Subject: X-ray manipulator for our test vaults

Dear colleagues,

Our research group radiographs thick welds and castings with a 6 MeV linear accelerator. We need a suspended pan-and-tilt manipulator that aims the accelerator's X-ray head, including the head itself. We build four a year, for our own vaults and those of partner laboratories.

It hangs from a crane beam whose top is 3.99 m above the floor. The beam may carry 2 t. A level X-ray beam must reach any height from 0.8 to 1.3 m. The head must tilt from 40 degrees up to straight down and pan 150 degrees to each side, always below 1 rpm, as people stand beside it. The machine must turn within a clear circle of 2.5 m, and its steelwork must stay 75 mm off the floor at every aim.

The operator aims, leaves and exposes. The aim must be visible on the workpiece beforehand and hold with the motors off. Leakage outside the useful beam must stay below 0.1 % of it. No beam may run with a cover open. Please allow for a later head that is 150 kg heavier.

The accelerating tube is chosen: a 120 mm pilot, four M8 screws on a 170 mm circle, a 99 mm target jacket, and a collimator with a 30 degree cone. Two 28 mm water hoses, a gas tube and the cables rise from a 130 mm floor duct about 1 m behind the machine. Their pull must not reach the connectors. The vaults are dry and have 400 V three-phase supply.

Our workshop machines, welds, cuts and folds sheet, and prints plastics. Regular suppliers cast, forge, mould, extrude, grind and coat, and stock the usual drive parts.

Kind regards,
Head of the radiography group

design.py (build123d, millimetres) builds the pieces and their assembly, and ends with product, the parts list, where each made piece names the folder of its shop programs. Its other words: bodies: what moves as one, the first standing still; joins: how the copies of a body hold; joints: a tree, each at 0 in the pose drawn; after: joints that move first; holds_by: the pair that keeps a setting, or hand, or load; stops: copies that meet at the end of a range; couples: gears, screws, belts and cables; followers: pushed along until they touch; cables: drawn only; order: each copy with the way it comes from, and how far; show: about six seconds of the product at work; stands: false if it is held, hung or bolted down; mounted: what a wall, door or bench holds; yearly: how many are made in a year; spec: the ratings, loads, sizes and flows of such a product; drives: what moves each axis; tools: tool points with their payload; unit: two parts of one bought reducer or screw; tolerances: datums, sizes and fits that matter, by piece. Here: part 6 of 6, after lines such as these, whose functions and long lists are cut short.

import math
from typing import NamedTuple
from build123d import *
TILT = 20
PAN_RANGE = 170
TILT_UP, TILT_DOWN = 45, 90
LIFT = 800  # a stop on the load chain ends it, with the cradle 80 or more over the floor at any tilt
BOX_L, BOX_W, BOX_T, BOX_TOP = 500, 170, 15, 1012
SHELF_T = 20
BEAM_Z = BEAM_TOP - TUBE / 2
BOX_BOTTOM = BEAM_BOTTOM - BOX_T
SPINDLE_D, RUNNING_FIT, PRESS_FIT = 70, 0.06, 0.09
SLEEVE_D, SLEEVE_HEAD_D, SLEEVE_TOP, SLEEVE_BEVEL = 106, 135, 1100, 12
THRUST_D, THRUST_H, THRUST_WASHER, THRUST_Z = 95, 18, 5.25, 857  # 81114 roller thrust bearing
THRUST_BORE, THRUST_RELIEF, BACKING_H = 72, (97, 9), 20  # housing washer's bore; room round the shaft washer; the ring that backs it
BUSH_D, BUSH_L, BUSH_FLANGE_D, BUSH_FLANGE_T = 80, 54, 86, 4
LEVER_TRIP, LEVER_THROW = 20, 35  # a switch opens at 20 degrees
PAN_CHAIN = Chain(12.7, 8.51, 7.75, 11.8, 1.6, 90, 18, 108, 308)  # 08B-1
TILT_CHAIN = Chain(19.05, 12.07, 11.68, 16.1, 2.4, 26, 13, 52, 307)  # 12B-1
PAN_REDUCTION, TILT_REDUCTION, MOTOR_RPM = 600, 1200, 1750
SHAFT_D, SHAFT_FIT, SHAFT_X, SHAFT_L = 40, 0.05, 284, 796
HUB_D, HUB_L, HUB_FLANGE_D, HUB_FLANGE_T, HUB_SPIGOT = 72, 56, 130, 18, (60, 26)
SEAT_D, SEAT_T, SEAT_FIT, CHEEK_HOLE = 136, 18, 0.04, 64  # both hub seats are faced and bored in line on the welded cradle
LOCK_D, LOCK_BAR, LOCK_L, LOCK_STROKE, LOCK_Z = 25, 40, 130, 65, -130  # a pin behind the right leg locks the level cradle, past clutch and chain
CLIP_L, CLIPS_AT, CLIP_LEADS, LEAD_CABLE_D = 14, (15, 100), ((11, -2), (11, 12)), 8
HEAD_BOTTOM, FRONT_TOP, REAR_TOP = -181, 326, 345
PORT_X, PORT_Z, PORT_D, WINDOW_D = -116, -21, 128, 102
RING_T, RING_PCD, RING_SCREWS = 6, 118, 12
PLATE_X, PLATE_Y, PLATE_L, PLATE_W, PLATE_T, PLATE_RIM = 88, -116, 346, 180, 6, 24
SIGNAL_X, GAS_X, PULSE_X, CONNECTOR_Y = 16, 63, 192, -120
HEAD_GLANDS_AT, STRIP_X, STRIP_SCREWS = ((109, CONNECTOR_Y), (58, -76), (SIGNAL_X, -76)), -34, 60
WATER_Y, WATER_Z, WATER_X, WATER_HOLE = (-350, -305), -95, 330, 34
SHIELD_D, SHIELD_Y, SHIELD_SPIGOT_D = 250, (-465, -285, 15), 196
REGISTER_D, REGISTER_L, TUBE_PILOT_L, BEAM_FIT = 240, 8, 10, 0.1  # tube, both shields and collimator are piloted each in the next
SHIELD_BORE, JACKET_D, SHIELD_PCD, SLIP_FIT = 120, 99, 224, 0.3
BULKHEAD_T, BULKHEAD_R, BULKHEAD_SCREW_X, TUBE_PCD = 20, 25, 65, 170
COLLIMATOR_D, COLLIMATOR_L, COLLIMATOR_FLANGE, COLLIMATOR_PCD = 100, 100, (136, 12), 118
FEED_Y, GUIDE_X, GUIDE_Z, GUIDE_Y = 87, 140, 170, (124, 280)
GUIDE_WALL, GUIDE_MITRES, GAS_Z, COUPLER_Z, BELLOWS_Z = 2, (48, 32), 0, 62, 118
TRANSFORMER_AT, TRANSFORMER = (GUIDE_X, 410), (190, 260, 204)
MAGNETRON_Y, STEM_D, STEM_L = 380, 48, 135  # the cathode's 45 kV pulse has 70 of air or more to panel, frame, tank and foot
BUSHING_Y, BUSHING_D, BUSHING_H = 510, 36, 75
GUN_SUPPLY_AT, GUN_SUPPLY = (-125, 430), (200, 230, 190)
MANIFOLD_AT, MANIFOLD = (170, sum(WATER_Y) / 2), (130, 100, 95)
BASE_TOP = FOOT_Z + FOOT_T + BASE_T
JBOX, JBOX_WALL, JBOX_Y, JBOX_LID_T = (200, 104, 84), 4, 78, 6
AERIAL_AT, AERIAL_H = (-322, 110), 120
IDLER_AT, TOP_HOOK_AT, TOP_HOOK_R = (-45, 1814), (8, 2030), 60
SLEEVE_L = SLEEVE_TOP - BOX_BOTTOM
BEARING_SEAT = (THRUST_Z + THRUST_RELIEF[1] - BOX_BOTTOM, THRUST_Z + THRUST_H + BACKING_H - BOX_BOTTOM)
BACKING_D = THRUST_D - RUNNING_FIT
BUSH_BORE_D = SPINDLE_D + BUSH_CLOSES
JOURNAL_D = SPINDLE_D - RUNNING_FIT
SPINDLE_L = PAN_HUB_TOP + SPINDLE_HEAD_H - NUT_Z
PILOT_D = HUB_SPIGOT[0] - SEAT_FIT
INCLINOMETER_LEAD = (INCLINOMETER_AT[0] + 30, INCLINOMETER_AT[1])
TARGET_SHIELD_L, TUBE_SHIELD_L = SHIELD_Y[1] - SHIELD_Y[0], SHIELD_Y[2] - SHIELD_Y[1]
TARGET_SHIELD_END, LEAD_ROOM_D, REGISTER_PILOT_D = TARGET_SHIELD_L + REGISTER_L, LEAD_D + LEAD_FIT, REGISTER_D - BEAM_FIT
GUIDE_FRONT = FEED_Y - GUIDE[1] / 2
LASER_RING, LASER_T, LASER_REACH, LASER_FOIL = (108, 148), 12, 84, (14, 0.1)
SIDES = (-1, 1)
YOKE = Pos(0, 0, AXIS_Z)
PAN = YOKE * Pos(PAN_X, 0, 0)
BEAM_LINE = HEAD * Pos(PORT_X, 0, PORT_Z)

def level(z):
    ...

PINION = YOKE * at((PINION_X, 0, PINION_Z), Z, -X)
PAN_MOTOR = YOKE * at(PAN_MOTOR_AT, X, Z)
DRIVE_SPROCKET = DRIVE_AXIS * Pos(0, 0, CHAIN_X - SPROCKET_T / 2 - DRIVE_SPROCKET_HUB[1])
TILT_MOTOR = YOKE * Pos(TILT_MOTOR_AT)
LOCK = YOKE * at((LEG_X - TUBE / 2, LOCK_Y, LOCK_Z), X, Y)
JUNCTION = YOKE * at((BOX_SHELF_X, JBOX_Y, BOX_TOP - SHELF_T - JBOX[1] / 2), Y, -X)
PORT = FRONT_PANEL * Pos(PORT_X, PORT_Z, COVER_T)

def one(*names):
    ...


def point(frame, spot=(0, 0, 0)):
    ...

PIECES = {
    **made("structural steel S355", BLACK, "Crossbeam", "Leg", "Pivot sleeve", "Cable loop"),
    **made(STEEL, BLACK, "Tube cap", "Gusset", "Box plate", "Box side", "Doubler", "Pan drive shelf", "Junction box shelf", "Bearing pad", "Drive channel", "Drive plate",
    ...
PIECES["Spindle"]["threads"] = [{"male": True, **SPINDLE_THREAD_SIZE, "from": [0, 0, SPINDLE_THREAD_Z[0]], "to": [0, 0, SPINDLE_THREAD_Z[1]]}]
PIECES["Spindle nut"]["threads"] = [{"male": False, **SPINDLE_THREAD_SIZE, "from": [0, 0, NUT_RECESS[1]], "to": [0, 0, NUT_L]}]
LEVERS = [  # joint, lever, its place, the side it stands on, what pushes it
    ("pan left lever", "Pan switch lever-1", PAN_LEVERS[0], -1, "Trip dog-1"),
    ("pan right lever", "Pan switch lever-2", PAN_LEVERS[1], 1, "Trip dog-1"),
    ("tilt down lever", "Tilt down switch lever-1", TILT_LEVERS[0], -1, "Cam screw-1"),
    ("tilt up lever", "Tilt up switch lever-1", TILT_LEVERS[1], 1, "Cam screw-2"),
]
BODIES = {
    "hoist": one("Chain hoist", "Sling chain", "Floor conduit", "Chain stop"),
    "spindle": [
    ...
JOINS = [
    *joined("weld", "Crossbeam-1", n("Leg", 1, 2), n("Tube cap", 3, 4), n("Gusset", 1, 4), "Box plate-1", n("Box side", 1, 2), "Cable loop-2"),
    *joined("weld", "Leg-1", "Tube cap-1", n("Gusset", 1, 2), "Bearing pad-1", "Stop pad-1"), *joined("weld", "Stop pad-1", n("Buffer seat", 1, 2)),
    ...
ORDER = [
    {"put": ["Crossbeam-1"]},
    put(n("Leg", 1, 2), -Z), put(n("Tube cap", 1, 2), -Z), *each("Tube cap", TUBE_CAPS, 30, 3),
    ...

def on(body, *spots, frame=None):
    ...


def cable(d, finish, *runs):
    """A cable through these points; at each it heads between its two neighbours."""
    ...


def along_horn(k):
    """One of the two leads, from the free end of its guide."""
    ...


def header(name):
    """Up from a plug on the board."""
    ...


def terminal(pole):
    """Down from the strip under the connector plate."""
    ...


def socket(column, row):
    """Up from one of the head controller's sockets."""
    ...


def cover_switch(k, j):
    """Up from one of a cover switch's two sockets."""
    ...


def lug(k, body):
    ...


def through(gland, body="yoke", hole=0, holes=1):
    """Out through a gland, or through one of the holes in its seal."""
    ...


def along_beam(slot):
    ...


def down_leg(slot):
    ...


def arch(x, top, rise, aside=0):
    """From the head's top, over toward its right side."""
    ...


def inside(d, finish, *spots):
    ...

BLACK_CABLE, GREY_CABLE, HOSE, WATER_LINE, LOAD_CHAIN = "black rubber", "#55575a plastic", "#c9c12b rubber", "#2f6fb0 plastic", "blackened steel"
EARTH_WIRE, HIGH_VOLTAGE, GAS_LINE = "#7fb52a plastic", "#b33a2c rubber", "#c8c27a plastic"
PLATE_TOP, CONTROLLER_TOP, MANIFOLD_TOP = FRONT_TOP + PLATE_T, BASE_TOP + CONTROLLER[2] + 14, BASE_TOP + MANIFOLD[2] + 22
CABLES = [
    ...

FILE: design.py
    cable(5, BLACK_CABLE, header("radio"), on("yoke", (-330, 124, 955), (*AERIAL_AT, BOX_TOP - SHELF_T - 14), (*AERIAL_AT, BOX_TOP - 16))),
    # From the yoke over the tilt axis to the head: the inclinometer's lead, and the earth bond. They are tied in the leg's lower loop, and their slack hangs under it
    *[cable(LEAD_CABLE_D, BLACK_CABLE, start, on("yoke", (480, 104, 790), (540, 100, 712)), down_leg(k),
        on("yoke", *[(x, y + 14 * k, z + 14 * k) for x, y, z in ((612, 80, 330), (628, 84, 180), (606, 84, 128), (572, 80, 134), (546, 62, 176))]), along_horn(k), end)
      for k, start, end in (
          (0, header("inclinometer") + through(4) + along_beam(7), arch(SIGNAL_X, PLATE_TOP + 52, 104, 36)[1::-1] + through(8, "head")[::-1]
              + on("head", (0, -50, 270), (-150, 120, 262), (*INCLINOMETER_LEAD, 310), (*INCLINOMETER_LEAD, REAR_TOP))),
          (1, lug(4, "yoke")[::-1], arch(HEAD_GLANDS_AT[1][0], PLATE_TOP, 170, 50)[1::-1] + through(7, "head")[::-1]
              + on("head", (45, -50, 200), (30, -15, 0), (50, 20, -100), (100, 110, -150)) + lug(3, "head")))],
    # Earth
    cable(4, EARTH_WIRE, on("yoke", (JBOX[0] / 2 - 8, 3, 58), (70, 16, 60), frame=JUNCTION), lug(1, "yoke")),
    cable(4, EARTH_WIRE, on("head", *terminal(8), (0, -60, 150), (45, -20, -20), (100, 30, -110), (145, 110, -150)), lug(2, "head")),
    # Inside the head: pulses, gun, ion pump and heater
    inside(20, HIGH_VOLTAGE, (PULSE_X, PLATE_Y, FRONT_TOP - 18), (PULSE_X, PLATE_Y + 6, 220), (215, 60, 60), (195, 155, -14), (GUIDE_X, 225, -14), (GUIDE_X, 256, -14)),
    inside(10, HIGH_VOLTAGE, (GUIDE_X, BUSHING_Y, BASE_TOP + TRANSFORMER[2] + BUSHING_H), (GUIDE_X, BUSHING_Y, GUIDE_Z - STEM_D / 2)),
    inside(10, HIGH_VOLTAGE, (PORT_X, 291, PORT_Z), (PORT_X, FEED_Y + 135, PORT_Z)),
    inside(6, HIGH_VOLTAGE, (-60, 330, 26), (-70, 260, 110), (PORT_X, 170, 110), (PORT_X, FEED_Y + 35, 110)),
    inside(8, GREY_CABLE, (GUN_SUPPLY_AT[0] + GUN_SUPPLY[0] / 2, 380, -20), (TRANSFORMER_AT[0] - TRANSFORMER[0] / 2, 380, -20)),
    # 230 V, 24 V and the signal socket
    inside(8, GREY_CABLE, *terminal(1), (-20, -60, 180), (-10, 100, 170), (-20, 220, 20), (-50, 275, -90), (-50, 315, -100)),
    inside(6, GREY_CABLE, *terminal(5), (20, -150, 170), (110, -165, 70), *socket(2, 1)[::-1]),
    inside(8, GREY_CABLE, (SIGNAL_X, CONNECTOR_Y, FRONT_TOP - 12), (SIGNAL_X + 10, CONNECTOR_Y - 4, 220), (76, -135, 60), *socket(1, 2)[::-1]),
    # From the head controller: gun supply, fan, laser, dose chamber, manifold, gas switch, coupler, tuner and the cover switches
    inside(8, GREY_CABLE, *socket(1, 4), (70, -40, 55), (40, 60, 90), (10, 220, 0), (-50, 280, -60), (-50, 315, -60)),
    inside(5, GREY_CABLE, *socket(2, 3), (110, -70, 120), (0, 90, 240), (-60, 400, 255), (-60, 540, 242), (-60, 553, 242)),
    inside(5, GREY_CABLE, *socket(1, 1), (72, -200, 65), (20, -440, 120), (-70, -508, 120), (PORT_X, -525, 90), (PORT_X, -525, PORT_Z + LASER_REACH)),
    inside(5, GREY_CABLE, *socket(3, 1), (155, -210, 50), (70, -440, 20), (20, -513, PORT_Z), (PORT_X + 95, -513, PORT_Z)),
    inside(5, GREY_CABLE, *socket(3, 2), (190, -170, 35), (205, -250, 5), (205, -290, -45), (205, -290, BASE_TOP + MANIFOLD[2])),
    inside(4, GREY_CABLE, *socket(3, 4), (180, -45, 28), (190, 15, 12), (175, 40, GAS_Z), (GUIDE_X + 15, 40, GAS_Z)),
    *[inside(4, GREY_CABLE, *socket(2, 4), (130, -45, 40 + 10 * j), (GUIDE_X, 10, COUPLER_Z + j * 14), (GUIDE_X, GUIDE_FRONT - 30, COUPLER_Z + j * 14)) for j in SIDES],
    inside(5, GREY_CABLE, *socket(3, 3), (195, -60, 90), (222, 100, 200), (222, 260, 280), (165, 326, 294), (GUIDE_X + 8, MAGNETRON_Y - 21, 292)),
    inside(4, GREY_CABLE, *socket(2, 2), (135, -195, 120), (134, -208, 260), *cover_switch(7, -1)[::-1]),
    inside(4, GREY_CABLE, *cover_switch(7, 1), (146, -212, 260), (146, -225, 120), (95, -255, 0), (80, -290, -50), (80, -420, -110), (120, -480, -118), *cover_switch(1, 1)[::-1]),
    inside(4, GREY_CABLE, *cover_switch(1, -1), (195, -508, -116), *cover_switch(2, 1)[::-1]),
    inside(4, GREY_CABLE, *cover_switch(2, -1), (246, -460, -124), (250, -380, -152), (246, -100, -156), (226, 60, -156), (226, 180, -156), (250, 300, -156),
        (250, 490, -132), (242, 532, -122), *cover_switch(3, 1)[::-1]),
    inside(4, GREY_CABLE, *cover_switch(3, -1), (200, 566, -116), (60, 562, -116), *cover_switch(4, 1)[::-1]),
    inside(4, GREY_CABLE, *cover_switch(4, -1), (-25, 564, -116), (-200, 566, -116), *cover_switch(5, 1)[::-1]),
    inside(4, GREY_CABLE, *cover_switch(5, -1), (-242, 530, -122), (-250, 490, -132), (-250, 300, -156), (-226, 180, -156), (-226, 95, -156), (-252, 50, -156),
        (-254, -20, -156), (-254, -300, -156), (-254, -400, -152), (-252, -470, -124), *cover_switch(6, 1)[::-1]),
    # Gas and water
    inside(12, GAS_LINE, (GAS_X, CONNECTOR_Y, PLATE_TOP - 12), (GAS_X, CONNECTOR_Y, 260), (100, -75, 120), (GUIDE_X - 4, -35, 25), (GUIDE_X, 0, GAS_Z + 2),
        (GUIDE_X, GUIDE_FRONT - 40, GAS_Z)),
    inside(12, WATER_LINE, (MANIFOLD_AT[0], WATER_Y[0], MANIFOLD_TOP), (165, -340, 30), (60, -150, 130), (10, 30, 120), (-50, 70, 70), (PORT_X + 40, 70, PORT_Z + 50)),
    inside(12, WATER_LINE, (PORT_X + 40, 112, PORT_Z + 50), (-55, 125, 90), (10, 220, 250), (70, 296, 290), (GUIDE_X - 22, 278, 292), (GUIDE_X - 18, 241, 292)),
    inside(12, WATER_LINE, (GUIDE_X + 18, 241, 292), (GUIDE_X + 18, 280, 280), (GUIDE_X + 16, 316, 238), (GUIDE_X + 16, 338, 215)),
    inside(12, WATER_LINE, (GUIDE_X - 16, 338, 215), (GUIDE_X - 22, 316, 236), (80, 285, 232), (55, 230, 190), (70, 20, 160), (165, -270, 40), (MANIFOLD_AT[0], WATER_Y[1], MANIFOLD_TOP)),
    # In the junction box: the control cable's encoder and CAN pairs branch off behind its gland to J9
    cable(8, BLACK_CABLE, on("yoke", (JBOX[0] / 2 - 8, -3, 58), (68, -18, 58), frame=JUNCTION), header("signals")[::-1]),
]

PAN_RATIO, TILT_RATIO = PAN_REDUCTION * PAN_CHAIN.large / PAN_CHAIN.small, TILT_REDUCTION * TILT_CHAIN.large / TILT_CHAIN.small
product = {
    "name": "Suspended linac radiography manipulator",
    "yearly": 4,

    "pieces": PIECES,
    "bodies": BODIES,
    "joins": JOINS,
    "joints": [
        {"name": "lift", "type": "cord", "on": "hoist", "moves": "spindle", "at": point(PAN, (0, 0, IDLER_AT[1] - 6)), "axis": [0, 0, -1], "range": [0, LIFT],
            "holds_by": one("Chain hoist", "Hook block")},
        {"name": "pan", "type": "hinge", "on": "spindle", "moves": "yoke", "at": point(level(BEAM_Z)), "axis": [0, 0, 1], "range": [-PAN_RANGE, PAN_RANGE]},
        {"name": "tilt", "type": "hinge", "on": "yoke", "moves": "head", "at": point(YOKE), "axis": [1, 0, 0], "range": [-TILT_UP - TILT, TILT_DOWN - TILT]},
        {"name": "tilt lock", "type": "slide", "on": "yoke", "moves": "lock pin", "at": point(LOCK), "axis": [-1, 0, 0], "range": [0, LOCK_STROKE], "after": {"tilt": -TILT},
            "holds_by": one("Lock knob", "Lock sleeve")},
        {"name": "pan pinion", "type": "hinge", "on": "yoke", "moves": "pan pinion", "at": point(PINION), "axis": [0, 0, 1]},
        {"name": "pan rotor", "type": "hinge", "on": "yoke", "moves": "pan rotor", "at": point(PAN_MOTOR), "axis": [1, 0, 0]},
        {"name": "tilt pinion", "type": "hinge", "on": "yoke", "moves": "tilt pinion", "at": point(DRIVE_SPROCKET), "axis": [1, 0, 0]},
        {"name": "tilt rotor", "type": "hinge", "on": "yoke", "moves": "tilt rotor", "at": point(TILT_MOTOR), "axis": [0, 0, 1]},
        *[{"name": name, "type": "hinge", "on": "yoke", "moves": name, "at": point(place), "axis": [side, 0, 0], "range": [0, LEVER_THROW]}
            for name, _, place, side, _ in LEVERS],
    ],
    "stops": [{"joint": "tilt lock", "at": end, "between": one("Lock knob", "Lock sleeve")} for end in (0, LOCK_STROKE)],
    # Each lever has turned 20 degrees, and opens its switch, half a degree past the controller's range. The inverter then stops its joint in 0.3 s, within
    # 1 degree: short of the pan's stop post at 172.6, and of the tilt's buffers at 50 up and 95 down. Against a stop the clutches slip
    "followers": [{"joint": name, "between": [lever, cam], "toward": -1} for name, lever, _, _, cam in LEVERS],
    "couples": [
        {"follows": "pan pinion", "drive": "pan", "between": ["Pan pinion-1", "Pan wheel-1"], "belt": "Pan chain-1", "ratio": -PAN_CHAIN.large / PAN_CHAIN.small},
        {"follows": "pan rotor", "drive": "pan pinion", "ratio": PAN_REDUCTION, "between": one("Pan reducer worm", "Pan reducer output"), "unit": True},
        {"follows": "tilt pinion", "drive": "tilt", "between": ["Drive sprocket-1", "Tilt sprocket-1"], "belt": "Tilt chain-1",
            "ratio": TILT_CHAIN.large / TILT_CHAIN.small},
        {"follows": "tilt rotor", "drive": "tilt pinion", "ratio": TILT_REDUCTION, "between": one("Tilt reducer worm", "Tilt reducer output"), "unit": True},
    ],
    "drives": [
        {"joint": "pan", "by": one("Pan motor", "Pan motor rotor"), "rated": 150, "peak": 250, "speed": round(6 * MOTOR_RPM / PAN_RATIO, 2), "brake": False},
        {"joint": "tilt", "by": one("Tilt motor", "Tilt motor rotor"), "rated": 500, "peak": 750, "speed": round(6 * MOTOR_RPM / TILT_RATIO, 2), "brake": True},
    ],
    # The cradle is rated for 1,065 kg. Head and slabs, which are drawn, are 915 of it; the rest is the margin for a heavier head. Nothing hangs at the port
    "tools": [{"on": "Port ring-1", "at": point(PORT, (0, 0, RING_T)), "payload_kg": 0},
        {"on": "Tube shield-1", "at": point(BEAM_LINE, (SHIELD_D / 2, 0, 0)), "payload_kg": 150}],
    "tolerances": {
        "Pivot sleeve": {"general": "ISO 2768-mK", "datums": [[SLEEVE_D / 2 + 5, 0, BOX_TOP - BOX_BOTTOM], [BUSH_D / 2, 0, SLEEVE_L / 2]],
            "features": [{"at": [BUSH_D / 2, 0, SLEEVE_L / 2], "size": "H7"}, {"at": [THRUST_D / 2, 0, sum(BEARING_SEAT) / 2], "size": "H8"}]},
        "Backing ring": {"general": "ISO 2768-fH", "features": [{"at": [BACKING_D / 2, 0, BACKING_H / 2], "size": "h8"}]},
        "Hub seat": {"general": "ISO 2768-fH", "datums": [[SEAT_D / 2 - 5, 0, SEAT_T], [HUB_SPIGOT[0] / 2, 0, SEAT_T / 2]],
            "features": [{"at": [HUB_SPIGOT[0] / 2, 0, SEAT_T / 2], "size": "H7"}]},
        "Shaft hub": {"general": "ISO 2768-fH", "features": [{"at": [PILOT_D / 2, 0, -SEAT_T / 2], "size": "h7"}, {"at": [-SHAFT_D / 2, 0, HUB_L / 4], "size": "H7"}]},
        "Pivot bush": {"general": "ISO 2768-fH", "features": [{"at": [-(BUSH_D + PRESS_FIT) / 2, 0, BUSH_L / 2], "size": "js6"},
            {"at": [-BUSH_BORE_D / 2, 0, BUSH_L / 2], "size": "H7", "ra": 0.8}]},
        "Spindle": {"general": "ISO 2768-mK", "features": [{"at": [-JOURNAL_D / 2, 0, SPINDLE_L / 2], "size": "h7", "ra": 0.8}]},
        "Target shield": {"general": "ISO 2768-mK", "datums": [[(SHIELD_D + REGISTER_D) / 4, 0, TARGET_SHIELD_L], [COLLIMATOR_D / 2, 0, 0]],
            "features": [{"at": [COLLIMATOR_D / 2, 0, 0], "size": "H8"}, {"at": [REGISTER_PILOT_D / 2, 0, TARGET_SHIELD_L + REGISTER_L / 2], "size": "h8"}]},
        "Tube shield": {"general": "ISO 2768-mK", "datums": [[TUBE_PCD / 2, 0, -BULKHEAD_T], [SHIELD_BORE / 2, 0, 0]],
            "features": [{"at": [SHIELD_BORE / 2, 0, 0], "size": "H8"}, {"at": [REGISTER_D / 2, 0, TUBE_SHIELD_L - REGISTER_L / 2], "size": "H8"}]},
        # A pin's hole is drilled and reamed through both pieces once nut or shield is set; their programs make it apart
        "together": [["Spindle", "Spindle nut"], ["Head base", "Shield bulkhead"]],
    },
    "cables": CABLES,
    "order": ORDER,
    "show": [
        {"move": {"lift": 450}, "seconds": 1.5},
        {"move": {"pan": 40, "tilt": 70}, "seconds": 2},
        {"move": {"pan": -40, "tilt": -50}, "seconds": 2},
        {"move": {"lift": 0, "pan": 0, "tilt": 0}, "seconds": 1.5},
    ],
    "stands": False,
    "mounted": one("Sling chain", "Floor conduit"),
    "spec": {"grams": 1415000, "volts": 400},
}
